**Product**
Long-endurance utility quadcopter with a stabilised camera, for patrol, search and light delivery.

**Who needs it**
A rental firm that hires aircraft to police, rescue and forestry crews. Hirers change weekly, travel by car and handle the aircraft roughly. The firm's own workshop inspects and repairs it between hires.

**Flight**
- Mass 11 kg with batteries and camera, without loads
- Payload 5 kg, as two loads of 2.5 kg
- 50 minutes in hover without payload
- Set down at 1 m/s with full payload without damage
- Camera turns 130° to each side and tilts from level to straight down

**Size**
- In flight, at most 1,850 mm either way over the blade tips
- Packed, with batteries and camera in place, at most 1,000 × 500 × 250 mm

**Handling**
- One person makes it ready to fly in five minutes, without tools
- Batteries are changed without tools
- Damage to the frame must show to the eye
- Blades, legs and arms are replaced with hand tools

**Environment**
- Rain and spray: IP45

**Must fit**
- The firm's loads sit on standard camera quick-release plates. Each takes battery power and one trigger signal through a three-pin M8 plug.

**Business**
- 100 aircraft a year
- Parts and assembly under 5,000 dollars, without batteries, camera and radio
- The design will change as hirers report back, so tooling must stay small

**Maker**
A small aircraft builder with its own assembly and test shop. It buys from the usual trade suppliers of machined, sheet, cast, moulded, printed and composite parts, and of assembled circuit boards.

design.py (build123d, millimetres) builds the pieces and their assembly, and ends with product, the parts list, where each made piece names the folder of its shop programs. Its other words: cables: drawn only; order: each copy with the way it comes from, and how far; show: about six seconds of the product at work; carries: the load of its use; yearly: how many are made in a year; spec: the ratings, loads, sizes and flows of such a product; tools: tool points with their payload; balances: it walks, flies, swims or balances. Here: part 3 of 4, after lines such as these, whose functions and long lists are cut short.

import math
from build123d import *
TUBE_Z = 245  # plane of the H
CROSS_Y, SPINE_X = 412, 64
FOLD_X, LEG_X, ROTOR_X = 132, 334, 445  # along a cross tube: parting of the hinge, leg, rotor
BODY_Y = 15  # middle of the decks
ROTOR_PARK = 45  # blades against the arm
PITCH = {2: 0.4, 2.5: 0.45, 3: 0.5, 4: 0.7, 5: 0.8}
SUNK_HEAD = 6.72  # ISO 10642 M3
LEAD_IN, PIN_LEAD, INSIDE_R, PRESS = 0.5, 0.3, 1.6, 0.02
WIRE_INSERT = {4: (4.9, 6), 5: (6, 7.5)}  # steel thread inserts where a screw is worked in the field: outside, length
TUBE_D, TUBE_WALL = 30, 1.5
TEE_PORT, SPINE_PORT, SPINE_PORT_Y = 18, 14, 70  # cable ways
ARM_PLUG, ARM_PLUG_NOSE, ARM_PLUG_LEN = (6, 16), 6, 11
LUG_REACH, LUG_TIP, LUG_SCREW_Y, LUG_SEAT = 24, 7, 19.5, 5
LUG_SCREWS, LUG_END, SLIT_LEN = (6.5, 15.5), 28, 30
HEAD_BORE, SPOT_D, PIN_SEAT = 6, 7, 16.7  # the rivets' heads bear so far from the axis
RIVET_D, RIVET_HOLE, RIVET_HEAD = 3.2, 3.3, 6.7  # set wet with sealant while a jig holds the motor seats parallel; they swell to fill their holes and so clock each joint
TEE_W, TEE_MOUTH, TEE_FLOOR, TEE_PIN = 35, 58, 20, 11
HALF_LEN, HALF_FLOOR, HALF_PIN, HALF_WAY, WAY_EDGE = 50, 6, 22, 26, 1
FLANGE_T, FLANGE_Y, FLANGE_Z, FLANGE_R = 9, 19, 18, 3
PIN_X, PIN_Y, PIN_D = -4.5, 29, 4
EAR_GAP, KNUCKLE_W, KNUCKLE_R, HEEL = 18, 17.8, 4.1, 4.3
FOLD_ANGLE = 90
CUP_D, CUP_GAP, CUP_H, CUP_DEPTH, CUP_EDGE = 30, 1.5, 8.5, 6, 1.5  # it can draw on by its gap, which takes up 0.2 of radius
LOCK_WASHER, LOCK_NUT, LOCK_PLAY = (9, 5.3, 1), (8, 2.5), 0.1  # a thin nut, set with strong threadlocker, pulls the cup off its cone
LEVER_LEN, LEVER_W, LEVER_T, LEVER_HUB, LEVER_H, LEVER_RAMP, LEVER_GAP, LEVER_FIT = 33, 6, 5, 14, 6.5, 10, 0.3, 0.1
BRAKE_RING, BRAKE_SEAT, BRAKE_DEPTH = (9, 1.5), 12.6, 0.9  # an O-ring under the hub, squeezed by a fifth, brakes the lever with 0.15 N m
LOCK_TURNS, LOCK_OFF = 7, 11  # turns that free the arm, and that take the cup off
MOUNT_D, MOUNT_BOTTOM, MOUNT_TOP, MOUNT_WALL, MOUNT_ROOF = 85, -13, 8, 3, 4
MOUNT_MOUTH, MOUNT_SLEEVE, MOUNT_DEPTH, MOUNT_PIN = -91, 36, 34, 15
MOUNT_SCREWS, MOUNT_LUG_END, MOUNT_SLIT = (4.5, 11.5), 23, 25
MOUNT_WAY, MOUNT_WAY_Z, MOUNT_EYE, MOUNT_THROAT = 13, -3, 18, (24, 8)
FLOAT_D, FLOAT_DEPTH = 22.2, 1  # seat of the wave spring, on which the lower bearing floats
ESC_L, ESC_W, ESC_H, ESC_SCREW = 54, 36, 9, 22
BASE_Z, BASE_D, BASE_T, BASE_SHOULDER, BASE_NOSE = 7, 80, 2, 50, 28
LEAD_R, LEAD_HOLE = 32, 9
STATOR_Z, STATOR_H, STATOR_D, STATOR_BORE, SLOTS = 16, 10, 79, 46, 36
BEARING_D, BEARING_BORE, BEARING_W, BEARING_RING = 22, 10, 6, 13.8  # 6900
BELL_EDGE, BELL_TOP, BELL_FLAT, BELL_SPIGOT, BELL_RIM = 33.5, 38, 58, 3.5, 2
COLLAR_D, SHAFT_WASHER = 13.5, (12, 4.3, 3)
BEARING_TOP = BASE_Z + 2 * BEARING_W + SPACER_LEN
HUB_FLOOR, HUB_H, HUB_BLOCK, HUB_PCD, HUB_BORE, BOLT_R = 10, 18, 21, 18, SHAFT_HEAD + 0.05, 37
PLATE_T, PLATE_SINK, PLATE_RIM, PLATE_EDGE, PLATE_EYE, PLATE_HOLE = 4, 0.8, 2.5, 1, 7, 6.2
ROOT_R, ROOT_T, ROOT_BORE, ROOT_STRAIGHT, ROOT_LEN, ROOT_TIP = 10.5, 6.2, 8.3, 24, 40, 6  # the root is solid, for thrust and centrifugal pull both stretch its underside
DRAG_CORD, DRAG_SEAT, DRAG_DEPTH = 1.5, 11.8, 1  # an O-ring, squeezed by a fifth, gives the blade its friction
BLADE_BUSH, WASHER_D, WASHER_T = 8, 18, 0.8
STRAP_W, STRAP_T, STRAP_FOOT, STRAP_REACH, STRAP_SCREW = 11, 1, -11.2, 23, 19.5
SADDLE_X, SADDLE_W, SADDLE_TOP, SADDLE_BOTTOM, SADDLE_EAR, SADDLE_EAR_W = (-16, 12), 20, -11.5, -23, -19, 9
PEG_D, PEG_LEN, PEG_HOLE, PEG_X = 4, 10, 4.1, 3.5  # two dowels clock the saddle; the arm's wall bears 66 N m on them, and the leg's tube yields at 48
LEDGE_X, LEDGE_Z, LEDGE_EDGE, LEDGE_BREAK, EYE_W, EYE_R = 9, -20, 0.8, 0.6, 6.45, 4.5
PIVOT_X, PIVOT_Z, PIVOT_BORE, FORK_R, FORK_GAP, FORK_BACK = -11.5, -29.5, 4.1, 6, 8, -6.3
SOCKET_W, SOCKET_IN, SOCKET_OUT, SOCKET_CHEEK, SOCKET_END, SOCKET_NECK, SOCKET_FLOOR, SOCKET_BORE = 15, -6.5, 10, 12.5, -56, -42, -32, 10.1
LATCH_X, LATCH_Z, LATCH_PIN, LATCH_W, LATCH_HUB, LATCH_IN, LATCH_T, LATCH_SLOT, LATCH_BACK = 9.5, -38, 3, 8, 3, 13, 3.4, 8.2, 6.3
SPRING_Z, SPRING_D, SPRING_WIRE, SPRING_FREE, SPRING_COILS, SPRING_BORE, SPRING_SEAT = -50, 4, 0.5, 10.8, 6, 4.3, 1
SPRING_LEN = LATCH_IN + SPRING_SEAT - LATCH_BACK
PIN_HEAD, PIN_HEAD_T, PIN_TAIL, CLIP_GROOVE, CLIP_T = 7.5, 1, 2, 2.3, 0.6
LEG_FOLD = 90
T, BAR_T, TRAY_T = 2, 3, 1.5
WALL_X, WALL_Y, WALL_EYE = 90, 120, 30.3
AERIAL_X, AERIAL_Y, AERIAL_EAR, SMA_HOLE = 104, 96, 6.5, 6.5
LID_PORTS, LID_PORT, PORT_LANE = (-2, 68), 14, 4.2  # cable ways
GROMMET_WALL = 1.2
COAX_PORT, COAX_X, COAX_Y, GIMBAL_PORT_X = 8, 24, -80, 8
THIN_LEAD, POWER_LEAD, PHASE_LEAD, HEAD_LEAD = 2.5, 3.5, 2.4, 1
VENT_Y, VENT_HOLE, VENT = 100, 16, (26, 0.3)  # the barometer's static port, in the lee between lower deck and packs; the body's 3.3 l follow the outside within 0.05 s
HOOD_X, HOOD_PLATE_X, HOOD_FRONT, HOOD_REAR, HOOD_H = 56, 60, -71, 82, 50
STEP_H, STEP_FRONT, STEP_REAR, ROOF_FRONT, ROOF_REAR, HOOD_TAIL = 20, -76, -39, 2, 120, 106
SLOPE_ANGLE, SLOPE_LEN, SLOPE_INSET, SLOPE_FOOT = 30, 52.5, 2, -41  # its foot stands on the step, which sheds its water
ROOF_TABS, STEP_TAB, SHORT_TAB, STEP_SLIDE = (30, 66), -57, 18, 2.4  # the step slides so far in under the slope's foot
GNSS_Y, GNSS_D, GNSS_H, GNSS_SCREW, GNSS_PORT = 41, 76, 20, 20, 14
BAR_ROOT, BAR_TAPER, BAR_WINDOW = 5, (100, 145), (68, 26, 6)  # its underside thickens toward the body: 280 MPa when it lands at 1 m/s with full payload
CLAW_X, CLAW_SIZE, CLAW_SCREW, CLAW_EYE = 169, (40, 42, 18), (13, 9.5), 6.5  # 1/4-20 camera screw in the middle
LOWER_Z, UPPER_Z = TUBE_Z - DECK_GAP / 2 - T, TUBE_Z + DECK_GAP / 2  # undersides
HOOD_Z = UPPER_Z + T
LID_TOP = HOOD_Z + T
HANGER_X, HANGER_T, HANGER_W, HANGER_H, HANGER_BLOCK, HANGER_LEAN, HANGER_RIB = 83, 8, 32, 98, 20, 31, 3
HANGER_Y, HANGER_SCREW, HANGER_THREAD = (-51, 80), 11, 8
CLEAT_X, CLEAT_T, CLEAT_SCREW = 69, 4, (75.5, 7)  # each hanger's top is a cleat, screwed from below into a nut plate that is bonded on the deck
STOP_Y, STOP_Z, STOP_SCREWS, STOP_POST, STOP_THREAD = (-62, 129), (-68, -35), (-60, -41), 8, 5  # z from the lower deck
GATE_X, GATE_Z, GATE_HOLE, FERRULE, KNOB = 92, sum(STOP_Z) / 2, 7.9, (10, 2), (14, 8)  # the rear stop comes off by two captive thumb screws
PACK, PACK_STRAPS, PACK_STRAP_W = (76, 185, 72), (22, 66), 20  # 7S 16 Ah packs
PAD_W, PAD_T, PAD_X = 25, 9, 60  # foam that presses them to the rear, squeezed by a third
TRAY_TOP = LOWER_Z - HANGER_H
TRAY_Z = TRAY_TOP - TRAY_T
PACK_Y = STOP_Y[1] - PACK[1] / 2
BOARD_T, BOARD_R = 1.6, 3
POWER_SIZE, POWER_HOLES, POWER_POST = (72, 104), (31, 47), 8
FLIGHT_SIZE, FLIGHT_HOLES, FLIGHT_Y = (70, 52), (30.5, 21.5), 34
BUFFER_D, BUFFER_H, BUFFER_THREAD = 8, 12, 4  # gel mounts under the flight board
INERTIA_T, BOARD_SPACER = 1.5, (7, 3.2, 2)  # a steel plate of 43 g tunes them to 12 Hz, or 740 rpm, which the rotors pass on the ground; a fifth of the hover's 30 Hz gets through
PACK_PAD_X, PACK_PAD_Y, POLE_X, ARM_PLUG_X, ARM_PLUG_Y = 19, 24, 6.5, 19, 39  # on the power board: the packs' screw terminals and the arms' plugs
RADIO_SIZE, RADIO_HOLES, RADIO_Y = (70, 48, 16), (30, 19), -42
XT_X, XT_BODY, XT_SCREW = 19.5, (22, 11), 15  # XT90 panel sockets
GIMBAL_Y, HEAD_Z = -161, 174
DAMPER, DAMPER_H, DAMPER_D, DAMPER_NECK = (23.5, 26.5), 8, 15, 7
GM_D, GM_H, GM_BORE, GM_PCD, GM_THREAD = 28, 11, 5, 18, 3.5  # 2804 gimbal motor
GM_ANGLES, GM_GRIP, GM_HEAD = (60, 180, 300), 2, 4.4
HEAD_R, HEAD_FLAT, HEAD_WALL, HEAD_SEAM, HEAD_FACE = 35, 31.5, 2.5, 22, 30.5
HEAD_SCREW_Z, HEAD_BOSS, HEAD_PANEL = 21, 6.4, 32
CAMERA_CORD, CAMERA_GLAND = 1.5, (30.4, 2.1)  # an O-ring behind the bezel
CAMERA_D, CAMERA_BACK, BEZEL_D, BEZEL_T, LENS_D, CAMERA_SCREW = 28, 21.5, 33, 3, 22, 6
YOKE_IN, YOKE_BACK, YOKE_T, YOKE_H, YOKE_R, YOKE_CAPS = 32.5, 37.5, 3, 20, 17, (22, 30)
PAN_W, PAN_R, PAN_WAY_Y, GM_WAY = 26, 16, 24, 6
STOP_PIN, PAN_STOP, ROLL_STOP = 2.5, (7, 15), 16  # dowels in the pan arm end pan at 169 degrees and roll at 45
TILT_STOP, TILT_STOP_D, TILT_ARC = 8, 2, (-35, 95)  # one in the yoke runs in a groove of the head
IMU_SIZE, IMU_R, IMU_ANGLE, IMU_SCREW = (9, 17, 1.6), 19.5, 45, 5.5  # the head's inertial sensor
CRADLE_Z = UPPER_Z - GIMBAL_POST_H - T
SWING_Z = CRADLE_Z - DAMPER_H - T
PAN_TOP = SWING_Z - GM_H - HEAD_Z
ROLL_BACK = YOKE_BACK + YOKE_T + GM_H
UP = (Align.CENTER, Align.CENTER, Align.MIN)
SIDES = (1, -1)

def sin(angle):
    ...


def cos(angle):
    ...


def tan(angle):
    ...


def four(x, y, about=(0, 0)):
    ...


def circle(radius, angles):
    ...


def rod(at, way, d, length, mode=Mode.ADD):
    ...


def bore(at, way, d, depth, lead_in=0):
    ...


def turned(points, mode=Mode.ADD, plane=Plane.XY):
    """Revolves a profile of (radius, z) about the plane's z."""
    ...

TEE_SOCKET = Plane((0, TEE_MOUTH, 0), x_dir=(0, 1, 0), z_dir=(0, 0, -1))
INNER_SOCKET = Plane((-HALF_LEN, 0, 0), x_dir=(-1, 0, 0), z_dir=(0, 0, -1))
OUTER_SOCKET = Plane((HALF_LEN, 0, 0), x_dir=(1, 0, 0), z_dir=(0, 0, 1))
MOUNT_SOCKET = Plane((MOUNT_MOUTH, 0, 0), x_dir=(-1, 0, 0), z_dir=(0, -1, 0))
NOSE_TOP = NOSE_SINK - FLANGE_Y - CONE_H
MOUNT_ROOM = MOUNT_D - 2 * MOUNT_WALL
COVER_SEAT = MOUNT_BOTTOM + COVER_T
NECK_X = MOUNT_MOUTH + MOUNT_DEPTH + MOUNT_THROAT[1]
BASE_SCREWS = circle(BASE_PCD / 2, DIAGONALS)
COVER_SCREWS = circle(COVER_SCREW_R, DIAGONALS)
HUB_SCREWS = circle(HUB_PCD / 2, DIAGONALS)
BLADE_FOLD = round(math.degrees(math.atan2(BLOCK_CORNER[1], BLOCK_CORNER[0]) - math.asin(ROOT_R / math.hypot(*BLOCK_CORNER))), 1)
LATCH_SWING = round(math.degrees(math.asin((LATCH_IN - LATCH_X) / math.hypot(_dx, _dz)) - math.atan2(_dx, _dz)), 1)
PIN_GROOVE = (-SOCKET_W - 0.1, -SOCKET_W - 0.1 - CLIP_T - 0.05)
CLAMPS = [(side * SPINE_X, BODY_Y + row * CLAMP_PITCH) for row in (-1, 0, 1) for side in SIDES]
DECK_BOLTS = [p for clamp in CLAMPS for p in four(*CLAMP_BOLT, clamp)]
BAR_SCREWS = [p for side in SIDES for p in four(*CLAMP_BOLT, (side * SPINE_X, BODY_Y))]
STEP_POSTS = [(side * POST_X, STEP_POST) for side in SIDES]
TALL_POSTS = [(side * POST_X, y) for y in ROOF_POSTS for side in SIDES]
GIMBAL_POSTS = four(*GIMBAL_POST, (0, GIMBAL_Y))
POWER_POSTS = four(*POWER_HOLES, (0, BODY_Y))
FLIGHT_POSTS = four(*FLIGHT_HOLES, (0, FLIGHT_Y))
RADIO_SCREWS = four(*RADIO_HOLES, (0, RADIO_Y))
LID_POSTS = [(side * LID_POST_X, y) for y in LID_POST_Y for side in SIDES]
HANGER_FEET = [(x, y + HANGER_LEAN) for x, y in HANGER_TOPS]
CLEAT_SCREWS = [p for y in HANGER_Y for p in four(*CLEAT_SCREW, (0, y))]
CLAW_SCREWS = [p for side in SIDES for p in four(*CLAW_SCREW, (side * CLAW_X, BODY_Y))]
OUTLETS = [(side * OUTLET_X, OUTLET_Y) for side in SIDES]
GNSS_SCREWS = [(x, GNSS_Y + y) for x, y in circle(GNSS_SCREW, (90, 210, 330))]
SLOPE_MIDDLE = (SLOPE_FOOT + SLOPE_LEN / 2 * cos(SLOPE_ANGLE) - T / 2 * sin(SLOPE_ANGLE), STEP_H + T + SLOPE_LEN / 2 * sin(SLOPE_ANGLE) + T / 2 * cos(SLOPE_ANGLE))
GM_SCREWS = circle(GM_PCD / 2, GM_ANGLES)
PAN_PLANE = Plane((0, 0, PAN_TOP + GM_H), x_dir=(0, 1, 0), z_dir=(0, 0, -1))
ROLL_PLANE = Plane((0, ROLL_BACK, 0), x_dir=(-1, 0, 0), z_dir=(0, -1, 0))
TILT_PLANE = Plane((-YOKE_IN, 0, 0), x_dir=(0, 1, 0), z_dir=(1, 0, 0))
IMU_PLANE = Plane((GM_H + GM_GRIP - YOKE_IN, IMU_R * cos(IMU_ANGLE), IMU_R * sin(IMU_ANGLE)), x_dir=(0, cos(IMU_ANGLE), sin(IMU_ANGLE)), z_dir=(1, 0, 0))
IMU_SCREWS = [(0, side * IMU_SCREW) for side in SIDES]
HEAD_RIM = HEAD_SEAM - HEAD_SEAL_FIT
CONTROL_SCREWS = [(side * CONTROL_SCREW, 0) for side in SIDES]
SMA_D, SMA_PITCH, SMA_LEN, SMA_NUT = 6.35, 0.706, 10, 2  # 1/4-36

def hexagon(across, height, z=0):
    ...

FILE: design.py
def make_battery_socket():
    """Its flange bears on z = 0 from below; the mouth looks up."""
    with BuildPart() as socket:
        with BuildSketch():
            RectangleRounded(2 * XT_SCREW + 7, XT_BODY[1] + 3, 3)
        extrude(amount=-5)
        with BuildSketch(Plane.XY.offset(-14)):
            RectangleRounded(*XT_BODY, 2)
        extrude(amount=14 + T + 1)
        with BuildSketch(Plane.XY.offset(-8)):
            RectangleRounded(XT_BODY[0] - 2, XT_BODY[1] - 2, 1)
        extrude(amount=14, mode=Mode.SUBTRACT)
        for side in SIDES:
            bore((side * XT_SCREW, 0, 0), (0, 0, -1), 3, 5)
    return socket.part


def make_battery_plug():
    with BuildPart() as plug:
        with BuildSketch(Plane.XY.offset(-8)):
            RectangleRounded(XT_BODY[0] - 2 + 2 * PRESS, XT_BODY[1] - 2 + 2 * PRESS, 1)
        extrude(amount=8 + T + 1)
        with BuildSketch(Plane.XY.offset(T + 1)):
            RectangleRounded(*XT_BODY, 2)
        extrude(amount=14)
    return plug.part


def grommet(hole, wall, bores, places=((0, 0),)):
    r, lip = hole / 2, GROMMET_WALL
    with BuildPart() as rubber:
        turned([(0, lip), (r + lip, lip), (r + lip, 0), (r, 0), (r, -wall), (r + 1, -wall - 0.2), (r + 0.5, -wall - lip), (0, -wall - lip)])
        for (x, y), d in zip(places, bores):
            bore((x, y, lip), (0, 0, -1), d, wall + 2 * lip)
    return rubber.part


# Hole, groove and bores of each grommet. They are slit, and go in after the leads' plugs have passed the bare hole. The grooves in spine and tee take a curved wall;
# those of motor mount and panels close on each of their leads, and seal and grip it.
THIRDS = (0, 120, 240)
ARM_LEADS, NECK_LANES, PHASE_LANES = (THIN_LEAD, POWER_LEAD, POWER_LEAD), circle(2.6, THIRDS), circle(1.8, THIRDS)
GROMMETS = {"Spine grommet": (SPINE_PORT, TUBE_WALL + 2.5, [11.6]), "Tee grommet": (TEE_PORT, TEE_FLOOR / 2 + 0.5, [15.6]), "Neck grommet": (MOUNT_WAY, 1 - NECK_X - MOUNT_ROOM / 2, ARM_LEADS, NECK_LANES),
            "Lead grommet": (LEAD_HOLE, BASE_Z + BASE_T - MOUNT_TOP + MOUNT_ROOF, [PHASE_LEAD] * 3, PHASE_LANES), "Lid grommet": (LID_PORT, T, [11.6]), "Panel grommet": (COAX_PORT, T, [THIN_LEAD])}


# ---------------------------------------------------------------- standard parts

def screw_head_socket(across, top, depth):
    with BuildSketch(Plane.XY.offset(top)) as key:
        RegularPolygon(across / 2, 6, major_radius=False)
    extrude(key.sketch, -depth, mode=Mode.SUBTRACT)


def button_screw(d, length):
    """ISO 7380"""
    head, height, key = {3: (5.7, 1.65, 2), 4: (7.6, 2.2, 2.5), 5: (9.5, 2.75, 3)}[d]
    with BuildPart() as screw:
        turned([(0, -length), (d / 2, -length), (d / 2, 0), (head / 2, 0), (head / 2, 0.15 * height), (0.4 * head, 0.65 * height), (0.24 * head, height), (0, height)])
        screw_head_socket(key, height, 0.6 * height)
    return screw.part


def cap_screw(d, length):
    """ISO 4762"""
    head, key = {2: (3.8, 1.5), 2.5: (4.5, 2), 3: (5.5, 2.5)}[d]
    with BuildPart() as screw:
        turned([(0, -length), (d / 2, -length), (d / 2, 0), (head / 2, 0), (head / 2, 0.9 * d), (head / 2 - 0.1 * d, d), (0, d)])
        screw_head_socket(key, d, 0.55 * d)
    return screw.part


def sunk_screw(length):
    """ISO 10642 M3"""
    with BuildPart() as screw:
        turned([(0, -length), (1.5, -length), (1.5, 1.5 - SUNK_HEAD / 2), (SUNK_HEAD / 2, 0), (0, 0)])
        screw_head_socket(2, 0, 1.1)
    return screw.part


def blind_rivet():
    """As set, through a sleeve and its tube, with the stub of its mandrel."""
    r, grip = RIVET_D / 2, PIN_SEAT - TUBE_D / 2 + TUBE_WALL + 0.05
    with BuildPart() as rivet:
        turned([(0, 0.4), (1, 0.4), (1, 1.3), (0.32 * RIVET_HEAD, 1.05), (RIVET_HEAD / 2, 0.45), (RIVET_HEAD / 2, 0), (r, 0), (r, -grip), (2.3, -grip - 0.8), (2.3, -grip - 1.6), (1.7, -grip - RIVET_D), (0, -grip - RIVET_D)])
    return rivet.part


def wire_insert(d):
    outside, length = WIRE_INSERT[d]
    with BuildPart() as insert:
        rod((0, 0, 0), (0, 0, -1), outside, length)
        bore((0, 0, 0), (0, 0, -1), d, length)
    return insert.part


def plain_nut(d, across, height):
    """ISO 4032, ISO 4035"""
    with BuildPart() as nut:
        hexagon(across, height)
        bore((0, 0, 0), (0, 0, 1), d, height)
    return nut.part


def tapping_screw():
    with BuildPart() as screw:
        turned([(0, -6.5), (0.2, -6.5), (1.1, -4.7), (1.1, 0), (2.1, 0), (2.1, 1), (1.4, 1.8), (0, 1.8)])
    return screw.part


def lock_nut(d, across, height):
    """ISO 10511"""
    with BuildPart() as nut:
        hexagon(across, 0.8 * d)
        Cylinder(across / 2 - 0.2, height, align=UP)
        bore((0, 0, 0), (0, 0, 1), d, height)
    return nut.part


def post(length):
    with BuildPart() as standoff:
        hexagon(5.5, length)
        for z, way in ((0, 1), (length, -1)):
            bore((0, 0, z), (0, 0, way), 3, min(length / 2, 8))
    return standoff.part


def dowel(d, length):
    """ISO 2338, DIN 6325"""
    with BuildPart() as pin:
        Cylinder(d / 2, length, align=UP)
        chamfer(pin.edges().filter_by(GeomType.CIRCLE), d / 10)
    return pin.part


def e_clip():
    """DIN 6799 2.3"""
    with BuildPart() as clip:
        with BuildSketch():
            Circle(3)
            Circle(CLIP_GROOVE / 2, mode=Mode.SUBTRACT)
            Rectangle(4, 1.94, align=(Align.MIN, Align.CENTER), mode=Mode.SUBTRACT)
        extrude(amount=CLIP_T)
    return clip.part


# ---------------------------------------------------------------- where the copies stand

def toward(at, way=(0, 0, 1)):
    return Plane(at, z_dir=way).location


def on_plane(points, z, way=1, frame=Location()):
    return [frame * toward((x, y, z), (0, 0, way)) for x, y in points]


def each(frames, *places):
    return [frame * place for frame in frames for place in places]


def sleeve_screws(mouth, screws=LUG_SCREWS):
    return [mouth.location * Pos(-x, LUG_SCREW_Y, LUG_SEAT) for x in screws]


def rivets(frame, x=0):
    return [frame * toward((-x, 0, side * PIN_SEAT), (0, 0, side)) for side in SIDES]


def motor_screws(plane, rotor, grip=YOKE_T, points=GM_SCREWS):
    return on_plane(points, GM_H + grip if rotor else -grip, 1 if rotor else -1, GIMBAL * plane.location)


CORNERS = {"front left": (1, -1), "front right": (-1, -1), "rear left": (1, 1), "rear right": (-1, 1)}
SIGNS = list(CORNERS.values())
# Hinges and tees are turned over from corner to corner: x outward, y toward the body. Arms stay upright.
FRAMES = [Plane((0, sy * CROSS_Y, TUBE_Z), x_dir=(sx, 0, 0), z_dir=(0, 0, -sx * sy)).location for sx, sy in SIGNS]
ARMS = [Plane((0, sy * CROSS_Y, TUBE_Z), x_dir=(sx, 0, 0)).location for sx, sy in SIGNS]
TEES, HINGES = each(FRAMES, Pos(SPINE_X, 0, 0)), each(FRAMES, Pos(FOLD_X, 0, 0))
LEGS, MOTORS = each(ARMS, Pos(LEG_X, 0, 0)), each(ARMS, Pos(ROTOR_X, 0, 0))
HUBS = [Pos(sx * ROTOR_X, sy * CROSS_Y, TUBE_Z + BELL_TOP) * Rot(0, 0, -ROTOR_PARK * sx * sy) for sx, sy in SIGNS]
ROOT_Z = HUB_FLOOR + WASHER_T + ROOT_T / 2
ROOTS = each(HUBS, *[Rot(0, 0, turn) * Pos(BOLT_R, 0, ROOT_Z) for turn in (0, 180)])
SPIN = [sx * sy for sx, sy in SIGNS]
LEVER_ANGLES = (225, 148, 148, 225)  # where each lever comes tight, seen from outside; it varies with the start of the thread
CUPS = [Plane((sx * FOLD_X, sy * (CROSS_Y + FLANGE_Y + CUP_GAP), TUBE_Z), x_dir=(-sy, 0, 0), z_dir=(0, sy, 0)).location * Rot(0, 0, angle) for (sx, sy), angle in zip(SIGNS, LEVER_ANGLES)]
GIMBAL = Pos(0, GIMBAL_Y, HEAD_Z)
GM_PLACES = [GIMBAL * plane.location for plane in (PAN_PLANE, ROLL_PLANE, TILT_PLANE)]
ARM_SEATS = [(PAN_PLANE, True), (ROLL_PLANE, False), (ROLL_PLANE, True), (TILT_PLANE, False)]  # two on the pan arm, two on the yoke: motor, and whether its rotor
UPRIGHT, SIDEWAYS = Plane.XZ.location, Plane.YZ.location
SOCKETS = [Plane((side * XT_X, BODY_Y + WALL_Y - T / 2, TUBE_Z), x_dir=(1, 0, 0), z_dir=(0, 1, 0)).location for side in SIDES]
AERIALS = [(side * AERIAL_X, BODY_Y - AERIAL_Y) for side in SIDES]
CLEATS = [Pos(0, y, 0) * Rot(0, 0, turn) for y in HANGER_Y for turn in (0, 180)]
POWER_Z, INERTIA_Z, ROOF_Z, BAR_Z, CLAW_Z = LOWER_Z + T + POWER_POST, LID_TOP + BUFFER_H, HOOD_Z + HOOD_H, LOWER_Z - BAR_ROOT, LOWER_Z - BAR_T
FLIGHT_Z = INERTIA_Z + INERTIA_T + BOARD_SPACER[2]


def across_leg(x, z, y, way):
    """Places on an axis across each leg; screw and pin heads all look forward."""
    return [toward((sx * (LEG_X + x), sy * CROSS_Y + y, TUBE_Z + z), (0, way, 0)) for sx, sy in SIGNS]


PLACES = {
    "Spine tube": [Pos(side * SPINE_X, 0, TUBE_Z) * Rot(0, 0, 90) * Rot(90 - 90 * side, 0, 0) for side in SIDES],
    "Cross tube": [FRAMES[0], FRAMES[2]],
    "Spine grommet": [toward((sx * (SPINE_X - TUBE_D / 2), BODY_Y + sy * SPINE_PORT_Y, TUBE_Z), (-sx, 0, 0)) for sx, sy in SIGNS],
    "Tee": TEES,
    "Tee clamp screw": each(TEES, *sleeve_screws(TEE_SOCKET)),
    "Tee rivet": each(TEES, *rivets(Location())),
    "Spine rivet": each(TEES, *rivets(TEE_SOCKET.location, TEE_PIN)),
    "Tee grommet": each(TEES, toward((0, TEE_FLOOR, 0), (0, 1, 0))),
    **dict.fromkeys(("Socket holder", "Arm socket", "Arm plug"), each(HINGES, Pos(-HALF_FLOOR, 0, 0))),
    "Inner hinge": HINGES,
    "Inner clamp screw": each(HINGES, *sleeve_screws(INNER_SOCKET)),
    "Inner rivet": each(HINGES, *rivets(INNER_SOCKET.location, HALF_PIN)),
    "Lock insert": each(HINGES, toward((0, NOSE_TOP + PIN_LEAD, 0), (0, -1, 0))),
    "Hinge pin": each(HINGES, Pos(PIN_X, PIN_Y, -FLANGE_Z)),
    "Outer hinge": HINGES,
    "Outer clamp screw": each(HINGES, *sleeve_screws(OUTER_SOCKET)),
    "Outer rivet": each(HINGES, *rivets(OUTER_SOCKET.location, HALF_PIN)),
    "Hinge bush": each(HINGES, *[toward((PIN_X, PIN_Y, side * KNUCKLE_W / 2), (0, 0, -side)) for side in SIDES]),
    "Lock cup": CUPS,
    "Lock lever": each(CUPS, Pos(0, 0, CUP_H + LEVER_GAP)),
    "Lock ring": each(CUPS, Pos(0, 0, CUP_H + (LEVER_GAP + BRAKE_DEPTH) / 2)),
    "Lock washer": each(CUPS, Pos(0, 0, CUP_H)),
    "Lock retainer": each(CUPS, toward((0, 0, CUP_DEPTH - LOCK_PLAY), (0, 0, -1))),
    "Lock screw": each(CUPS, Pos(0, 0, CUP_H + LOCK_WASHER[2])),
    "Arm tube": ARMS,
    "Motor mount": MOTORS,
    "Mount clamp screw": each(MOTORS, *sleeve_screws(MOUNT_SOCKET, MOUNT_SCREWS)),
    "Mount rivet": each(MOTORS, *rivets(MOUNT_SOCKET.location, MOUNT_PIN)),
    "Neck grommet": each(MOTORS, Plane((NECK_X, 0, MOUNT_WAY_Z), x_dir=(0, 0, 1), z_dir=(-1, 0, 0)).location),
    "Lead grommet": each(MOTORS, Pos(LEAD_R, 0, MOUNT_TOP - MOUNT_ROOF) * Rot(180, 0, 0)),
    "Mount cover": each(MOTORS, Pos(0, 0, MOUNT_BOTTOM)),
    "Cover gasket": each(MOTORS, Pos(0, 0, COVER_SEAT)),
    "Cover screw": each(MOTORS, *on_plane(COVER_SCREWS, MOUNT_BOTTOM, -1)),
    "Speed controller": each(MOTORS, Pos(0, 0, COVER_SEAT)),
    "Controller screw": each(MOTORS, *on_plane([(0, side * ESC_SCREW) for side in SIDES], MOUNT_BOTTOM, -1)),
    "Motor base": MOTORS,
    "Base screw": each(MOTORS, *on_plane(BASE_SCREWS, MOUNT_TOP - MOUNT_ROOF, -1)),
    "Stator": MOTORS,
    "Winding": MOTORS,
    "Bearing outer ring": each(MOTORS, Pos(0, 0, BEARING_TOP - BEARING_W), Pos(0, 0, BASE_Z)),
    "Bearing inner ring": each(MOTORS, Pos(0, 0, BEARING_TOP - BEARING_W), Pos(0, 0, BASE_Z)),
    "Wave spring": each(MOTORS, Pos(0, 0, BASE_Z - FLOAT_DEPTH)),
    "Motor bell": each(HUBS, Pos(0, 0, -BELL_TOP)),
    "Magnet ring": each(HUBS, Pos(0, 0, -BELL_TOP)),
    "Motor shaft": each(HUBS, Pos(0, 0, -BELL_TOP)),
    "Shaft collar": each(MOTORS, Pos(0, 0, BASE_Z + BEARING_W), Pos(0, 0, BEARING_TOP)),
    "Shaft washer": each(MOTORS, Pos(0, 0, BASE_Z - SHAFT_WASHER[2])),
    "Shaft screw": each(MOTORS, toward((0, 0, BASE_Z - SHAFT_WASHER[2]), (0, 0, -1))),
    "Hub": HUBS,
    "Hub screw": each(HUBS, *on_plane(HUB_SCREWS, HUB_H)),
    "Hub plate": each(HUBS, Pos(0, 0, HUB_H)),
    "Blade CCW": [root for n, root in enumerate(ROOTS) if SPIN[n // 2] > 0],
    "Blade CW": [root for n, root in enumerate(ROOTS) if SPIN[n // 2] < 0],
    "Blade bush": each(ROOTS, Pos(0, 0, HUB_FLOOR - ROOT_Z)),
    "Blade washer": each(ROOTS, Pos(0, 0, HUB_FLOOR - ROOT_Z), Pos(0, 0, HUB_H - WASHER_T - ROOT_Z)),
    "Drag ring": each(ROOTS, Pos(0, 0, (ROOT_T / 2 - DRAG_DEPTH + HUB_H - WASHER_T - ROOT_Z) / 2)),
    "Blade bolt": each(ROOTS, Pos(0, 0, HUB_H + PLATE_T - ROOT_Z)),
    "Leg strap": LEGS,
    "Strap screw": each(LEGS, *on_plane([(0, side * STRAP_SCREW) for side in SIDES], STRAP_FOOT + STRAP_T)),
    "Leg saddle": LEGS,
    "Saddle pin": each(LEGS, *on_plane([(side * PEG_X, 0) for side in SIDES], SADDLE_BOTTOM + LEAD_IN)),
    "Leg socket": LEGS,
    "Leg tube": LEGS,
    "Foot": each(LEGS, Pos(0, 0, -TUBE_Z)),
    "Leg screw": across_leg(PIVOT_X, PIVOT_Z, -SOCKET_W / 2, -1),
    "Leg nut": across_leg(PIVOT_X, PIVOT_Z, SOCKET_W / 2, 1),
    "Leg bush": [p for pair in zip(*[across_leg(PIVOT_X, PIVOT_Z, side * EYE_W / 2, side) for side in SIDES]) for p in pair],
    "Leg latch": LEGS,
    "Latch pin": across_leg(LATCH_X, LATCH_Z, -SOCKET_W / 2, -1),
    "Latch clip": across_leg(LATCH_X, LATCH_Z, -SOCKET_W / 2 - PIN_GROOVE[0], 1),
    "Latch spring": each(LEGS, toward((LATCH_BACK, 0, SPRING_Z), (1, 0, 0))),
    "Lower clamp": on_plane(CLAMPS, TUBE_Z, -1),
    "Upper clamp": on_plane(CLAMPS, TUBE_Z),
    "Lower deck": [Pos(0, 0, LOWER_Z)],
    "Vent": on_plane([(0, VENT_Y)], LOWER_Z, -1),
    "Upper deck": [Pos(0, 0, UPPER_Z)],
    "Deck bolt": on_plane(DECK_BOLTS, HOOD_Z),
    "Deck screw": on_plane([p for p in DECK_BOLTS if p not in BAR_SCREWS], LOWER_Z, -1),
    "Bar screw": on_plane(BAR_SCREWS, BAR_Z, -1),
    "Side wall": [Pos(side * WALL_X, BODY_Y, TUBE_Z) * SIDEWAYS for side in SIDES],
    "Front wall": [Pos(0, BODY_Y - WALL_Y, TUBE_Z) * UPRIGHT],
    "Rear wall": [Pos(0, BODY_Y + WALL_Y, TUBE_Z) * UPRIGHT],
    "Battery socket": SOCKETS,
    "Socket screw": each(SOCKETS, *on_plane([(side * XT_SCREW, 0) for side in SIDES], T)),
    "Battery plug": SOCKETS,
    "Hood gasket": [Pos(0, 0, HOOD_Z)],
    "Hood side": [Pos(side * HOOD_X, 0, HOOD_Z) * SIDEWAYS for side in SIDES],
    "Hood front": [Pos(0, HOOD_FRONT, HOOD_Z) * UPRIGHT],
    "Hood rear": [Pos(0, HOOD_REAR, HOOD_Z) * UPRIGHT],
    "Hood slope": [Pos(0, SLOPE_MIDDLE[0], HOOD_Z + SLOPE_MIDDLE[1]) * Rot(SLOPE_ANGLE, 0, 0)],
    "Hood step": [Pos(0, 0, HOOD_Z + STEP_H)],
    "Hood roof": [Pos(0, 0, ROOF_Z)],
    "Step post": on_plane(STEP_POSTS, HOOD_Z),
    "Roof post": on_plane(TALL_POSTS, HOOD_Z),
    "Post screw": on_plane(STEP_POSTS + TALL_POSTS, UPPER_Z, -1),
    "Hood screw": on_plane(STEP_POSTS, HOOD_Z + STEP_H + T) + on_plane(TALL_POSTS, ROOF_Z + T),
    "Receiver": [Pos(0, GNSS_Y, ROOF_Z + T)],
    "Receiver screw": on_plane(GNSS_SCREWS, ROOF_Z, -1),
    "Power board": [Pos(0, BODY_Y, POWER_Z)],
    "Terminal guard": [Pos(side * PACK_PAD_X, BODY_Y + PACK_PAD_Y, POWER_Z + BOARD_T) for side in SIDES],
    "Power post": on_plane(POWER_POSTS, LOWER_Z + T),
    "Power screw": on_plane(POWER_POSTS, LOWER_Z, -1) + on_plane(POWER_POSTS, POWER_Z + BOARD_T),
    "Flight board": [Pos(0, FLIGHT_Y, FLIGHT_Z)],
    "Deck post": on_plane(LID_POSTS, LOWER_Z + T),
    "Deck post screw": on_plane(LID_POSTS, LOWER_Z, -1),
    "Hatch lid": [Pos(0, 0, HOOD_Z)],
    "Lid screw": on_plane(LID_POSTS, LID_TOP),
    "Lid grommet": on_plane([(0, y) for y in LID_PORTS], LID_TOP),
    "Panel grommet": [*on_plane([(side * COAX_X, COAX_Y) for side in SIDES], LOWER_Z, -1), *[toward((side * GIMBAL_PORT_X, BODY_Y - WALL_Y - T / 2, TUBE_Z), (0, -1, 0)) for side in SIDES]],
    "Flight mount": on_plane(FLIGHT_POSTS, LID_TOP),
    "Flight screw": on_plane(FLIGHT_POSTS, HOOD_Z, -1),
    "Inertia plate": [Pos(0, FLIGHT_Y, INERTIA_Z)],
    "Board spacer": on_plane(FLIGHT_POSTS, INERTIA_Z + INERTIA_T),
    "Board screw": on_plane(FLIGHT_POSTS, FLIGHT_Z + BOARD_T),
    "Radio": [Pos(0, RADIO_Y, LID_TOP)],
    "Radio screw": on_plane(RADIO_SCREWS, HOOD_Z, -1),
    "Aerial socket": [Pos(x, y, LOWER_Z) for x, y in AERIALS],
    "Aerial nut": [Pos(x, y, LOWER_Z + T) for x, y in AERIALS],
    "Aerial": [Pos(x, y, LOWER_Z + T + SMA_NUT) for x, y in AERIALS],
    "Payload outlet": on_plane(OUTLETS, LOWER_Z + T, -1),
    "Outlet nut": on_plane(OUTLETS, LOWER_Z, -1),
    "Cross bar": [Pos(0, 0, BAR_Z)],
    "Quick release": [Pos(side * CLAW_X, BODY_Y, CLAW_Z) for side in SIDES],
    "Release button": [Pos(side * CLAW_X, BODY_Y, CLAW_Z) for side in SIDES],
    "Release washer": on_plane(CLAW_SCREWS, LOWER_Z),
    "Release screw": on_plane(CLAW_SCREWS, LOWER_Z + 1),
    "Front hanger": [Pos(side * HANGER_X, HANGER_Y[0], LOWER_Z) * SIDEWAYS for side in SIDES],
    "Rear hanger": [Pos(side * HANGER_X, HANGER_Y[1], LOWER_Z) * SIDEWAYS for side in SIDES],
    "Hanger cleat": each(CLEATS, Pos(0, 0, LOWER_Z - CLEAT_T)),
    "Hanger screw": each(CLEATS, *on_plane([(HANGER_X, side * HANGER_SCREW) for side in SIDES], LOWER_Z)),
    "Nut plate": each(CLEATS, Pos(0, 0, LOWER_Z + T)),

    "Cleat screw": on_plane(CLEAT_SCREWS, LOWER_Z - CLEAT_T, -1),
    "Tray": [Pos(0, 0, TRAY_Z)],
    "Tray screw": on_plane(HANGER_FEET, TRAY_Z, -1),
    "End plate": [Pos(0, STOP_Y[0] - T / 2, LOWER_Z) * UPRIGHT],
    "End plate screw": [toward((side * HANGER_X, STOP_Y[0] - T, LOWER_Z + z), (0, -1, 0)) for side in SIDES for z in STOP_SCREWS],
    "Battery gate": [Pos(0, STOP_Y[1] + T, LOWER_Z) * UPRIGHT],
    **{name: [toward((side * HANGER_X, STOP_Y[1] + out, LOWER_Z + GATE_Z), (0, 1, 0)) for side in SIDES] for name, out in (("Gate insert", -PIN_LEAD), ("Gate ferrule", T), ("Gate screw", T + FERRULE[1]))},
    "Battery": [Pos(side * PACK[0] / 2, PACK_Y, TRAY_TOP) for side in SIDES],
    "Battery strap": [Pos(0, y, TRAY_TOP) for y in PACK_STRAPS],
    "Battery pad": [toward((side * PAD_X, STOP_Y[0], LOWER_Z + sum(STOP_Z) / 2), (0, 1, 0)) for side in SIDES],
    "Gimbal post": on_plane(GIMBAL_POSTS, CRADLE_Z + T),
    "Gimbal post screw": on_plane(GIMBAL_POSTS, CRADLE_Z, -1) + on_plane(GIMBAL_POSTS, HOOD_Z),
    "Cradle plate": [Pos(0, GIMBAL_Y, CRADLE_Z)],
    "Gimbal controller": [Pos(0, GIMBAL_Y, CRADLE_Z + T)],
    "Port plug": [Pos(0, GIMBAL_Y, CRADLE_Z + T)],
    "Gimbal controller screw": on_plane(CONTROL_SCREWS, CRADLE_Z, -1, Pos(0, GIMBAL_Y, 0)),
    "Damper": on_plane(four(*DAMPER, (0, GIMBAL_Y)), SWING_Z + T),
    "Swing plate": [Pos(0, GIMBAL_Y, SWING_Z)],
    "Gimbal stator": GM_PLACES,
    "Gimbal rotor": GM_PLACES,
    "Stator screw": motor_screws(PAN_PLANE, False, T),
    "Arm screw": [p for seat in ARM_SEATS for p in motor_screws(*seat)],
    "Way liner": [GIMBAL * Pos(0, PAN_WAY_Y, PAN_TOP), *[p for seat in ARM_SEATS for p in motor_screws(*seat, points=[(0, 0)])]],
    "Rotor screw": motor_screws(TILT_PLANE, True, GM_GRIP),
    "Pan stop screw": on_plane([(-PAN_STOP[0], GIMBAL_Y - PAN_STOP[1])], SWING_Z, -1),
    "Pan stop nut": on_plane([(-PAN_STOP[0], GIMBAL_Y - PAN_STOP[1])], SWING_Z + T),
    "Pan stop pin": [GIMBAL * toward((*PAN_STOP, PAN_TOP + GM_H - LEAD_IN), (0, 0, -1))],
    "Roll stop pin": [GIMBAL * toward((0, ROLL_BACK + YOKE_T, ROLL_STOP), (0, -1, 0))],
    "Tilt stop pin": [GIMBAL * toward((YOKE_IN + YOKE_T, TILT_STOP, 0), (-1, 0, 0))],
    "Head sensor": [GIMBAL * IMU_PLANE.location],
    "Sensor screw": on_plane(IMU_SCREWS, IMU_SIZE[2], 1, GIMBAL * IMU_PLANE.location),
    "Pan arm": [GIMBAL],
    "Yoke": [GIMBAL],
    "Yoke cap": [GM_PLACES[2]],
    "Head shell": [GIMBAL],
    "Head gasket": [GIMBAL * toward((HEAD_RIM, 0, 0), (1, 0, 0))],
    "Head plug": [GM_PLACES[2] * Pos(0, 0, GM_H + GM_GRIP)],
    "Camera ring": [GIMBAL * toward((0, CAMERA_GLAND[1] / 2 - HEAD_FACE, 0), (0, 1, 0))],
    "Head cover": [GIMBAL],
    "Head screw": [GIMBAL * toward((HEAD_SEAM + GM_GRIP, 0, side * HEAD_SCREW_Z), (1, 0, 0)) for side in SIDES],
    "Camera": [GIMBAL],
    "Lens": [GIMBAL],
    "Camera screw": [GIMBAL * toward((0, CAMERA_BACK + GM_GRIP, side * CAMERA_SCREW), (0, 1, 0)) for side in SIDES],
    "Tilt outer ring": [GIMBAL * toward((HEAD_FLAT, 0, 0), (-1, 0, 0))],
    "Tilt inner ring": [GIMBAL * toward((HEAD_FLAT, 0, 0), (-1, 0, 0))],
    "Tilt pin": [GIMBAL * toward((YOKE_IN + YOKE_T, 0, 0), (-1, 0, 0))],
}


def copies(name, piece):
    return [place * piece for place in PLACES[name]]


def names(*pieces):
    return [f"{piece}-{n + 1}" for piece in pieces for n in range(len(PLACES[piece]))]


def share(k, *pieces, of=4):
    """The copies that belong to the k-th of four corners, or of so many equal parts."""
    return [name for piece in pieces for n, name in enumerate(names(piece)) if n * of // len(PLACES[piece]) == k]


def blade_copy(n):
    hand = SPIN[n // 2]
    return f"Blade {'CCW' if hand > 0 else 'CW'}-{sum(SPIN[m // 2] == hand for m in range(n + 1))}"


def point(frame, *at):
    return [round(v, 3) + 0.0 for v in (frame * Pos(*at)).position]


def direction(frame, *way):
    return [round(v, 6) + 0.0 for v in (frame * Pos(*way)).position - frame.position]


# ---------------------------------------------------------------- bodies, joints and joins

ARM_PIECES = ("Outer hinge", "Outer clamp screw", "Outer rivet", "Hinge bush", "Arm tube", "Motor mount", "Mount clamp screw", "Mount rivet", "Neck grommet", "Lead grommet", "Mount cover", "Cover gasket", "Cover screw",
              "Speed controller", "Controller screw", "Motor base", "Base screw", "Stator", "Winding", "Bearing outer ring", "Wave spring", "Leg strap", "Strap screw", "Leg saddle", "Saddle pin", "Leg bush")
ROTOR_PIECES = ("Motor bell", "Magnet ring", "Motor shaft", "Shaft collar", "Shaft washer", "Shaft screw", "Bearing inner ring", "Hub", "Hub screw", "Hub plate", "Blade bush", "Blade washer", "Blade bolt")
LOCK_PIECES = ("Lock cup", "Lock lever", "Lock ring", "Lock washer", "Lock retainer", "Lock screw")
LEG_PIECES = ("Leg socket", "Leg tube", "Foot", "Leg screw", "Leg nut", "Latch pin", "Latch clip", "Latch spring")
# The controllers hold the phase current to that peak, so this is the top speed: 75 N of thrust and 20 A from the bus for each rotor. The arms are tried at 82 N.
ROTOR_RPM, ROTOR_THRUST, ROTOR_RATED, ROTOR_PEAK = 2780, 82, 1.8, 3
BUS_VOLTS, ARM_AMPS = 51.8, 20


def mechanism():
    bodies, joints, stops, joins, springs, drives = {"frame": []}, [], [], [], [], []
    for k, corner in enumerate(CORNERS):
        n, (sx, sy), hinge, leg = k + 1, SIGNS[k], HINGES[k], LEGS[k]
        arm, lock, rotor, limb, latch = (f"{corner} {what}" for what in ("arm", "lock", "rotor", "leg", "latch"))
        bodies |= {arm: share(k, *ARM_PIECES), lock: share(k, *LOCK_PIECES), rotor: share(k, *ROTOR_PIECES), limb: share(k, *LEG_PIECES), latch: share(k, "Leg latch")}
        joints += [
            {"name": lock, "type": "screw", "on": "frame", "moves": lock, "at": point(CUPS[k], 0, 0, 0), "axis": [0, sy, 0], "pitch": PITCH[5], "range": [0, 360 * LOCK_OFF], "comes_out": True},
            {"name": arm, "type": "hinge", "on": "frame", "moves": arm, "at": point(hinge, PIN_X, PIN_Y, 0), "axis": direction(hinge, 0, 0, 1), "range": [0, FOLD_ANGLE],
             "after": {lock: 360 * LOCK_TURNS, rotor: ROTOR_PARK * sx * sy}, "holds_by": [f"Hinge bush-{2 * n}", f"Hinge pin-{n}"], "lifted": True},  # locked open; folded, its bushes hold it
            {"name": rotor, "type": "hinge", "on": arm, "moves": rotor, "at": point(MOTORS[k], 0, 0, STATOR_Z), "axis": [0, 0, 1]},
            {"name": limb, "type": "hinge", "on": arm, "moves": limb, "at": point(leg, PIVOT_X, 0, PIVOT_Z), "axis": direction(leg, 0, 1, 0), "range": [0, LEG_FOLD],
             "after": {latch: LATCH_SWING}, "holds_by": [f"Leg bush-{2 * n}", f"Leg socket-{n}"], "lifted": True},
            {"name": latch, "type": "hinge", "on": limb, "moves": latch, "at": point(leg, LATCH_X, 0, LATCH_Z), "axis": direction(leg, 0, 1, 0), "range": [0, LATCH_SWING]}]
        stops += [{"joint": arm, "at": at, "between": [f"Outer hinge-{n}", f"Inner hinge-{n}"]} for at in (0, FOLD_ANGLE)]
        stops += [{"joint": limb, "at": at, "between": [f"Leg socket-{n}", f"Leg saddle-{n}"]} for at in (0, LEG_FOLD)]
        stops += [{"joint": latch, "at": at, "between": [f"Leg latch-{n}", f"{other}-{n}"]} for at, other in ((0, "Leg saddle"), (LATCH_SWING, "Leg socket"))]
        stops += [{"joint": lock, "at": 0, "between": [f"Lock cup-{n}", f"Inner hinge-{n}"]}]
        springs += [{"copy": f"Latch spring-{n}", "from": [limb, point(leg, LATCH_BACK, 0, SPRING_Z)], "to": [latch, point(leg, LATCH_BACK + SPRING_LEN, 0, SPRING_Z)]}]
        drives += [{"joint": rotor, "by": [f"Stator-{n}", f"Magnet ring-{n}"], "rated": ROTOR_RATED, "peak": ROTOR_PEAK, "speed": 6 * ROTOR_RPM}]
        for j in range(2):
            blade, m = f"{corner} blade {j + 1}", 2 * k + j
            bodies[blade] = [blade_copy(m), f"Drag ring-{m + 1}"]
            joints += [{"name": blade, "type": "hinge", "on": rotor, "moves": blade, "at": point(ROOTS[m], 0, 0, 0), "axis": [0, 0, 1], "range": [-BLADE_FOLD, BLADE_FOLD],
                        "holds_by": [f"Drag ring-{m + 1}", f"Blade washer-{2 * m + 2}"]}]
            stops += [{"joint": blade, "at": side * BLADE_FOLD, "between": [blade_copy(m), f"Hub-{n}"]} for side in SIDES]
        spine, cross = f"Spine tube-{k % 2 + 1}", f"Cross tube-{k // 2 + 1}"
        joins += [[f"Tee-{n}", spine, "clamp"], [f"Inner hinge-{n}", cross, "clamp"], [f"Spine grommet-{n}", spine, "snap"]]
        joins += [[f"Tee-{n}", cross, "glue"], [f"Socket holder-{n}", cross, "glue"]]
        joins += [[f"{a}-{n}", f"{b}-{n}", how] for a, b, how in (
            ("Outer hinge", "Arm tube", "clamp"), ("Motor mount", "Arm tube", "clamp"), ("Leg strap", "Arm tube", "clamp"), ("Hinge pin", "Inner hinge", "press"), ("Motor base", "Motor mount", "glue"),  # on flange sealant
            ("Speed controller", "Mount cover", "glue"),  # bedded in heat-conducting silicone, which also shuts its two screw holes
            ("Stator", "Motor base", "glue"), ("Magnet ring", "Motor bell", "glue"), ("Motor shaft", "Motor bell", "press"), ("Leg tube", "Leg socket", "glue"), ("Foot", "Leg tube", "press"),
            ("Leg saddle", "Arm tube", "clamp"), ("Neck grommet", "Motor mount", "snap"), ("Lead grommet", "Motor base", "snap"), ("Tee grommet", "Tee", "snap"),
            ("Arm socket", "Socket holder", "glue"), ("Arm plug", "Arm socket", "press"))]
        joins += [[copy, f"{seat}-{n}", "press"] for piece, seat in (("Hinge bush", "Outer hinge"), ("Leg bush", "Leg saddle"), ("Saddle pin", "Leg saddle")) for copy in share(k, piece)]
        joins += [[share(k, "Bearing outer ring")[0], f"Motor base-{n}", "press"]]
    joins += [[clamp, f"Spine tube-{n % 2 + 1}", "clamp"] for n, clamp in enumerate(names("Lower clamp", "Upper clamp"))]
    joins += [[damper, plate, "snap"] for damper in names("Damper") for plate in names("Cradle plate", "Swing plate")]
    joins += [[f"Battery plug-{n}", f"Battery socket-{n}", "press"] for n in (1, 2)]  # held by its sprung contacts and pulled by hand
    joins += [[strap, pack, "tie"] for strap in names("Battery strap") for pack in names("Battery")]  # closed by hook and loop
    joins += [[pad, "End plate-1", "glue"] for pad in names("Battery pad")]
    joins += [[ring, panel, "snap"] for ring, panel in zip(names("Lid grommet", "Panel grommet"), ("Hatch lid-1", "Hatch lid-1", "Lower deck-1", "Lower deck-1", "Front wall-1", "Front wall-1"))]
    # Polyurethane sealant bonds the walls to decks, spines and sockets, and the hood's panels into one cap, which comes off its gasket by six screws.
    joins += [[wall, deck, "glue"] for wall in names("Side wall", "Front wall", "Rear wall") for deck in names("Lower deck", "Upper deck")]
    joins += [[wall, other, "glue"] for wall in names("Front wall", "Rear wall") for other in names("Side wall", "Spine tube")] + [[socket, "Rear wall-1", "glue"] for socket in names("Battery socket")]
    joins += [[side, panel, "glue"] for side in names("Hood side") for panel in names("Hood front", "Hood rear", "Hood slope", "Hood step", "Hood roof")]
    joins += [[f"Hood {a}-1", f"Hood {b}-1", "glue"] for a, b in (("front", "step"), ("slope", "step"), ("slope", "roof"), ("rear", "roof"))] + [["Hood gasket-1", "Upper deck-1", "glue"]]
    joins += [[copy, "Lower deck-1", "glue"] for copy in names("Nut plate", "Vent")] + [[guard, "Power board-1", "glue"] for guard in names("Terminal guard")]
    joins += [["Head plug-1", "Head shell-1", "press"], ["Port plug-1", "Gimbal controller-1", "press"]]
    joins += [[ferrule, "Battery gate-1", "press"] for ferrule in names("Gate ferrule")]
    joins += [["Pan stop pin-1", "Pan arm-1", "press"], ["Roll stop pin-1", "Pan arm-1", "press"], ["Tilt stop pin-1", "Yoke-1", "press"]]
    joins += [[liner, "Pan arm-1" if n < 3 else "Yoke-1", "glue"] for n, liner in enumerate(names("Way liner"))]
    joins += [["Tilt pin-1", "Yoke-1", "glue"], ["Yoke cap-1", "Yoke-1", "glue"]]  # weak retainer and adhesive tape, so that the head comes out
    joins += [["Tilt outer ring-1", "Head cover-1", "glue"], ["Lens-1", "Camera-1", "glue"]]
    bodies["pan"] = ["Gimbal rotor-1", "Gimbal stator-2", *names("Pan arm", "Pan stop pin", "Roll stop pin"), *share(0, "Arm screw", of=2), *names("Way liner")[:3]]
    bodies["roll"] = ["Gimbal rotor-2", "Gimbal stator-3", *names("Yoke", "Yoke cap", "Tilt pin", "Tilt stop pin", "Tilt inner ring"), *share(1, "Arm screw", of=2), *names("Way liner")[3:]]
    bodies["tilt"] = ["Gimbal rotor-3", *names("Head shell", "Head gasket", "Head plug", "Camera ring", "Head cover", "Head screw", "Camera", "Lens", "Camera screw", "Head sensor", "Sensor screw", "Tilt outer ring", "Rotor screw")]
    for n, (name, on, axis, travel) in enumerate((("pan", "frame", [0, 0, 1], [-150, 150]), ("roll", "pan", [0, 1, 0], [-40, 40]), ("tilt", "roll", [1, 0, 0], [-30, 90]))):
        joints += [{"name": name, "type": "hinge", "on": on, "moves": name, "at": point(GM_PLACES[n], 0, 0, GM_H / 2), "axis": axis, "range": travel}]
        drives += [{"joint": name, "by": [f"Gimbal stator-{n + 1}", f"Gimbal rotor-{n + 1}"], "rated": 0.04, "peak": 0.08, "speed": 180}]
    return {"bodies": bodies, "joints": joints, "stops": stops, "joins": joins, "springs": springs, "drives": drives}


# ---------------------------------------------------------------- order of assembly

ABOVE, BELOW = [0, 0, 1], [0, 0, -1]


def put(what, way=None, travel=30):
    return {"put": [what] if isinstance(what, str) else what, **({"from": way, "travel": travel} if way else {})}


def driven(screws, travel=30):
    """Steps for screws, nuts and washers: each comes along its own axis, from the side of its head."""
    ways = {}
    for name in screws:
        piece, _, n = name.rpartition("-")
        ways.setdefault(tuple(direction(PLACES[piece][int(n) - 1], 0, 0, 1)), []).append(name)
    return [put(some, list(way), travel) for way, some in ways.items()]


def group(name, *steps):
    return {"group": name, "steps": list(steps)}


def frame_order():
    """The body's leads are drawn in from the cross tubes' ends before these meet the spines."""
    steps = [put(names("Spine tube")), group("rear wall", put("Rear wall-1"), put(names("Battery socket"), [0, -1, 0]), *driven(names("Socket screw"))), put("@rear wall", [0, 1, 0], 300),
             put("Front wall-1", [0, -1, 0], 320)]
    for end, sy in enumerate((-1, 1)):
        built = [put(f"Cross tube-{end + 1}")]
        for k in (2 * end, 2 * end + 1):
            n, out = k + 1, [SIGNS[k][0], 0, 0]
            built += [put(f"Tee-{n}", out, 90), *driven(share(k, "Tee rivet")), *driven(share(k, "Tee grommet"), 60),
                      group(f"socket {n}", put(f"Socket holder-{n}"), put(f"Arm socket-{n}", out)), put(f"@socket {n}", out),
                      put(f"Inner hinge-{n}", out, 60), *driven(share(k, "Inner rivet", "Inner clamp screw", "Lock insert"))]
        steps += [group(f"cross tube {end + 1}", *built), put(f"@cross tube {end + 1}", [0, sy, 0], 60), *driven(share(end, "Spine rivet", "Tee clamp screw", of=2))]
    return [group("H", *steps, *driven(names("Spine grommet") + names("Panel grommet")[2:], 15))]


def body_order():
    return [
        put("Lower deck-1"),
        put(names("Power post", "Deck post", "Nut plate"), ABOVE), put("Vent-1", BELOW), *driven(share(0, "Power screw", of=2) + names("Deck post screw") + names("Panel grommet")[:2]),
        group("cross bar", put("Cross bar-1"), put(names("Quick release", "Release button"), BELOW), *driven(names("Release washer")), *driven(names("Release screw"))),
        put(names("Lower clamp"), ABOVE), put("@cross bar", BELOW, 40), *driven(names("Deck screw", "Bar screw")),
        put(names("Aerial socket"), BELOW), put(names("Payload outlet"), ABOVE), *driven(names("Aerial nut", "Outlet nut")),
        *frame_order(), put("@H", ABOVE, 80), put(names("Upper clamp"), ABOVE), put(names("Side wall"), ABOVE, 50),
        group("upper deck", put("Upper deck-1"), put(names("Step post", "Roof post"), ABOVE), *driven(names("Post screw"))),
        put("@upper deck", ABOVE, 40), *driven(names("Deck bolt"), 70),
        group("power board", put("Power board-1"), put(names("Terminal guard"), ABOVE)), put("@power board", ABOVE, 100), *driven(share(1, "Power screw", of=2), 100),
        group("lid", put("Hatch lid-1"), put(names("Lid grommet", "Flight mount", "Radio"), ABOVE), *driven(names("Radio screw") + names("Flight screw")),
              put("Inertia plate-1", ABOVE), put(names("Board spacer"), ABOVE), put("Flight board-1", ABOVE), *driven(names("Board screw"))),
        put("@lid", ABOVE, 60), *driven(names("Lid screw"), 60),
        group("hood", put("Hood step-1"), put("Hood front-1", BELOW), group("flanks", put("Hood slope-1"), put("Hood side-1", [1, 0, 0]), put("Hood side-2", [-1, 0, 0])),
              {"put": ["@flanks"], "path": [[0, STEP_SLIDE, 0], [0, 0, -60]]}, put("Hood roof-1", ABOVE), put("Hood rear-1", BELOW, 60), put("Receiver-1", ABOVE), *driven(names("Receiver screw"), 60)),
        put("Hood gasket-1", ABOVE, 60), put("@hood", ABOVE, 60), *driven(names("Hood screw")),
        *[step for k, leg in enumerate(names("Front hanger", "Rear hanger"))
          for step in (group(f"hanger {k + 1}", put(leg), put(f"Hanger cleat-{k + 1}", ABOVE), *driven(share(k, "Hanger screw"))), put(f"@hanger {k + 1}", BELOW))], *driven(names("Cleat screw")),
        put(names("Aerial"), ABOVE, 40), put("Tray-1", BELOW), *driven(names("Tray screw"))]


def arm_order(k):
    """Each bell is spin-balanced with its ring and shaft to G2.5, by putty inside its rim. Blades are paired by their moment about the bolt, within 0.02 g m, by sorting, then by sanding the underside of the heavier one's tip;
    such a pair shakes the frame with under 1 N in hover."""
    n, corner, (sx, sy) = k + 1, list(CORNERS)[k], SIGNS[k]
    out, inward, up = [sx, 0, 0], [-sx, 0, 0], direction(HINGES[k], 0, 0, 1)
    outer, inner, bushes = share(k, "Bearing outer ring"), share(k, "Bearing inner ring"), share(k, "Hinge bush")
    bell, motor, cover, mount, saddle, arm, lock = (f"{corner} {what}" for what in ("bell", "motor", "cover", "mount", "saddle", "arm", "lock"))
    washers, collars = share(k, "Blade washer"), share(k, "Shaft collar")
    return [
        group(arm, put(f"Arm tube-{n}"), put(f"Outer hinge-{n}", inward, 60), put(bushes[0], up), put(bushes[1], [-v for v in up]), *driven(share(k, "Outer rivet", "Outer clamp screw")),
              group(saddle, put(f"Leg saddle-{n}"), put(share(k, "Saddle pin"), BELOW), *driven(share(k, "Leg bush"), 10)), put("@" + saddle, BELOW), put(f"Leg strap-{n}", ABOVE, 40), *driven(share(k, "Strap screw")),
              put(f"Leg socket-{n}", BELOW), *driven(share(k, "Leg screw")), *driven(share(k, "Leg nut")),
              put(f"Latch spring-{n}", out, 15), put(f"Leg latch-{n}", out), *driven(share(k, "Latch pin")),
              put(f"Latch clip-{n}", direction(PLACES["Latch clip"][k], -1, 0, 0), 8), put(f"Leg tube-{n}", BELOW, 40), put(f"Foot-{n}", BELOW),
              group(mount, put(f"Motor mount-{n}"), *driven(share(k, "Neck grommet"), 70)), put("@" + mount, out, 50), *driven(share(k, "Mount rivet", "Mount clamp screw")),
              group(motor, put(f"Motor base-{n}"), put([outer[0], inner[0]], BELOW), put(collars[0], BELOW), put([outer[1], inner[1]], BELOW), put(share(k, "Stator", "Winding"), ABOVE),
                    put(collars[1], ABOVE), group(bell, put(f"Motor bell-{n}"), put(f"Motor shaft-{n}", ABOVE, 40), put(f"Magnet ring-{n}", BELOW, 40)), put("@" + bell, ABOVE, 40),
                    put(f"Shaft washer-{n}", BELOW), *driven(share(k, "Shaft screw"))),
              put(f"Wave spring-{n}", ABOVE), put("@" + motor, ABOVE), *driven(share(k, "Base screw", "Lead grommet")),
              group(cover, put(f"Mount cover-{n}"), put(f"Speed controller-{n}", ABOVE), *driven(share(k, "Controller screw")), put(f"Cover gasket-{n}", ABOVE)), put("@" + cover, BELOW), *driven(share(k, "Cover screw"))),
        put(f"Arm plug-{n}", out, 20), put("@" + arm, out, 40), put(f"Hinge pin-{n}", ABOVE, 50),
        group(lock, put(f"Lock lever-{n}"), *driven(share(k, "Lock screw")), *[put(f"Lock {ring}-{n}", [0, -sy, 0]) for ring in ("washer", "ring", "cup", "retainer")]), put("@" + lock, [0, sy, 0]),
        put(f"Hub-{n}", ABOVE), *driven(share(k, "Hub screw"), 40), put(share(k, "Blade bush"), ABOVE), put(washers[::2], ABOVE), put([blade_copy(2 * k), blade_copy(2 * k + 1)], ABOVE),
        put(share(k, "Drag ring"), ABOVE), put(washers[1::2], ABOVE), put(f"Hub plate-{n}", ABOVE), *driven(share(k, "Blade bolt"))]


def gimbal_order():
    def motor(n):
        return [f"Gimbal stator-{n + 1}", f"Gimbal rotor-{n + 1}"]

    def screws(n):
        return driven(share(n, "Arm screw"), 15)

    return [
        group("gimbal", put("Swing plate-1"), *driven(names("Pan stop screw")), *driven(names("Pan stop nut")), put(motor(0), BELOW), *driven(names("Stator screw"), 15),
              group("pan arm", put("Pan arm-1"), put("Pan stop pin-1", ABOVE), put("Roll stop pin-1", [0, 1, 0]), *driven(names("Way liner")[:3], 10)), put("@pan arm", BELOW), *screws(0),
              group("yoke", put("Yoke-1"), *driven(names("Way liner")[3:], 10), put(motor(1), [0, 1, 0]), *screws(2)), put("@yoke", [0, -1, 0], 100), *screws(1),
              group("head", put("Head shell-1"), put("Head plug-1", [1, 0, 0], 50), put(motor(2), [-1, 0, 0]), {"put": ["Head sensor-1"], "path": [[8, 0, 0], [0, -6, -6], [45, 0, 0]]}, *driven(names("Rotor screw", "Sensor screw"), 50),
                    group("camera", put(names("Camera", "Lens")), put("Camera ring-1", [0, 1, 0], 70)), put("@camera", [0, -1, 0], 70), *driven(names("Camera screw")),
                    put("Head gasket-1", [1, 0, 0]), put("Head cover-1", [1, 0, 0]), *driven(names("Head screw")), put(names("Tilt outer ring", "Tilt inner ring"), [1, 0, 0])),
              put("@head", [0, -1, 0], 80), *screws(3), put("Yoke cap-1", [-1, 0, 0]), put(names("Tilt pin", "Tilt stop pin"), [1, 0, 0]), put(names("Damper"), ABOVE),
              group("cradle", put("Cradle plate-1"), put(names("Gimbal controller", "Gimbal post"), ABOVE), put("Port plug-1", [0, -1, 0]), *driven(names("Gimbal controller screw") + share(0, "Gimbal post screw", of=2))),
              put("@cradle", ABOVE)),
        put("@gimbal", BELOW, 80), *driven(share(1, "Gimbal post screw", of=2))]


def battery_order():
    """Last of all, so that nothing is built on a live bus."""
    return [put("End plate-1", [0, -1, 0], 10), *driven(names("End plate screw"), 15), put(names("Battery pad"), [0, 1, 0]), *driven(names("Gate insert"), 15),
            put("Battery-1", [0, 1, 0], 210), put("Battery-2", [0, 1, 0], 210), {"put": names("Battery strap"), "in_place": "tied"},
            group("gate", put("Battery gate-1"), put(names("Gate ferrule", "Gate screw"), [0, 1, 0])), put("@gate", [0, 1, 0]), put(names("Battery plug"), [0, 1, 0])]


# ---------------------------------------------------------------- cables but for the aerials' loops

# From the plug at the hinge each arm's three leads, insulated in polyurethane, lie side by side along the pin. Further out they are heat-set into a spiral of three starts, 21.5 across
# in the bore of 27 and bent to 11.5, which gives the 49 that the fold takes up and draws it in again.
SPIRAL_X, SPIRAL_R, SPIRAL_PITCH, SPIRAL_TURN, LANE = 205, 9, 30, 1350, 3.2


def cable(d, finish, *stops):
    """A cable through corners (body, point), each corner rounded to a radius of three diameters or as much as its legs allow."""
    points = [Vector(*at) for _, at in stops]
    ways = [(b - a).normalized() for a, b in zip(points, points[1:])]
    through = [(stops[0][0], points[0], ways[0])]
    for n in range(1, len(points) - 1):
        turn = ways[n - 1].get_angle(ways[n])
        legs = [(points[n] - points[m]).length * (0.9 if m in (0, len(points) - 1) else 0.48) for m in (n - 1, n + 1)]
        reach = min(max(3.4 * d * tan(turn / 2), d), *legs)
        through += [(stops[n][0], points[n] - ways[n - 1] * reach, ways[n - 1]), (stops[n][0], points[n] + ways[n] * reach, ways[n])]
    through.append((stops[-1][0], points[-1], ways[-1]))
    return {"d": d, "finish": finish, "through": [[body, [round(v, 2) for v in at], [round(v, 3) for v in way]] for body, at, way in through]}


def fixed(*points):
    return [("frame", at) for at in points]


def arm_leads(arm, frame):
    """A signal pair and two 14 AWG cores, from the plug at the hinge to the speed controller's bullet sockets."""
    def stop(x, y, z, way=(1, 0, 0), body=arm):
        return [body, point(frame, x, y, z), direction(frame, *Vector(way).normalized())]

    leads = []
    for d, finish, lane, last, (up, aside) in zip(ARM_LEADS, ("white plastic", "black rubber", "red plastic"), (0, -LANE, LANE), THIRDS, NECK_LANES):
        turns = [(SPIRAL_X + SPIRAL_PITCH * turn / 360, last + turn - SPIRAL_TURN) for turn in range(0, SPIRAL_TURN + 1, 90)]
        spiral = [stop(x, SPIRAL_R * sin(a), SPIRAL_R * cos(a), (SPIRAL_PITCH / (2 * math.pi), SPIRAL_R * cos(a), -SPIRAL_R * sin(a))) for x, a in turns]
        neck = [stop(ROTOR_X + x, aside, MOUNT_WAY_Z + up) for x in (MOUNT_MOUTH, NECK_X - 2, 3 - MOUNT_ROOM / 2)]
        leads.append({"d": d, "finish": finish, "through": [stop(FOLD_X - HALF_FLOOR + ARM_PLUG_LEN, 0, lane, body="frame"), stop(FOLD_X + HALF_LEN - HALF_PIN, 0, lane), *spiral, *neck,
                                                             stop(ROTOR_X - ESC_W / 2, aside, COVER_SEAT + ESC_H / 2 + up)]})
    return leads
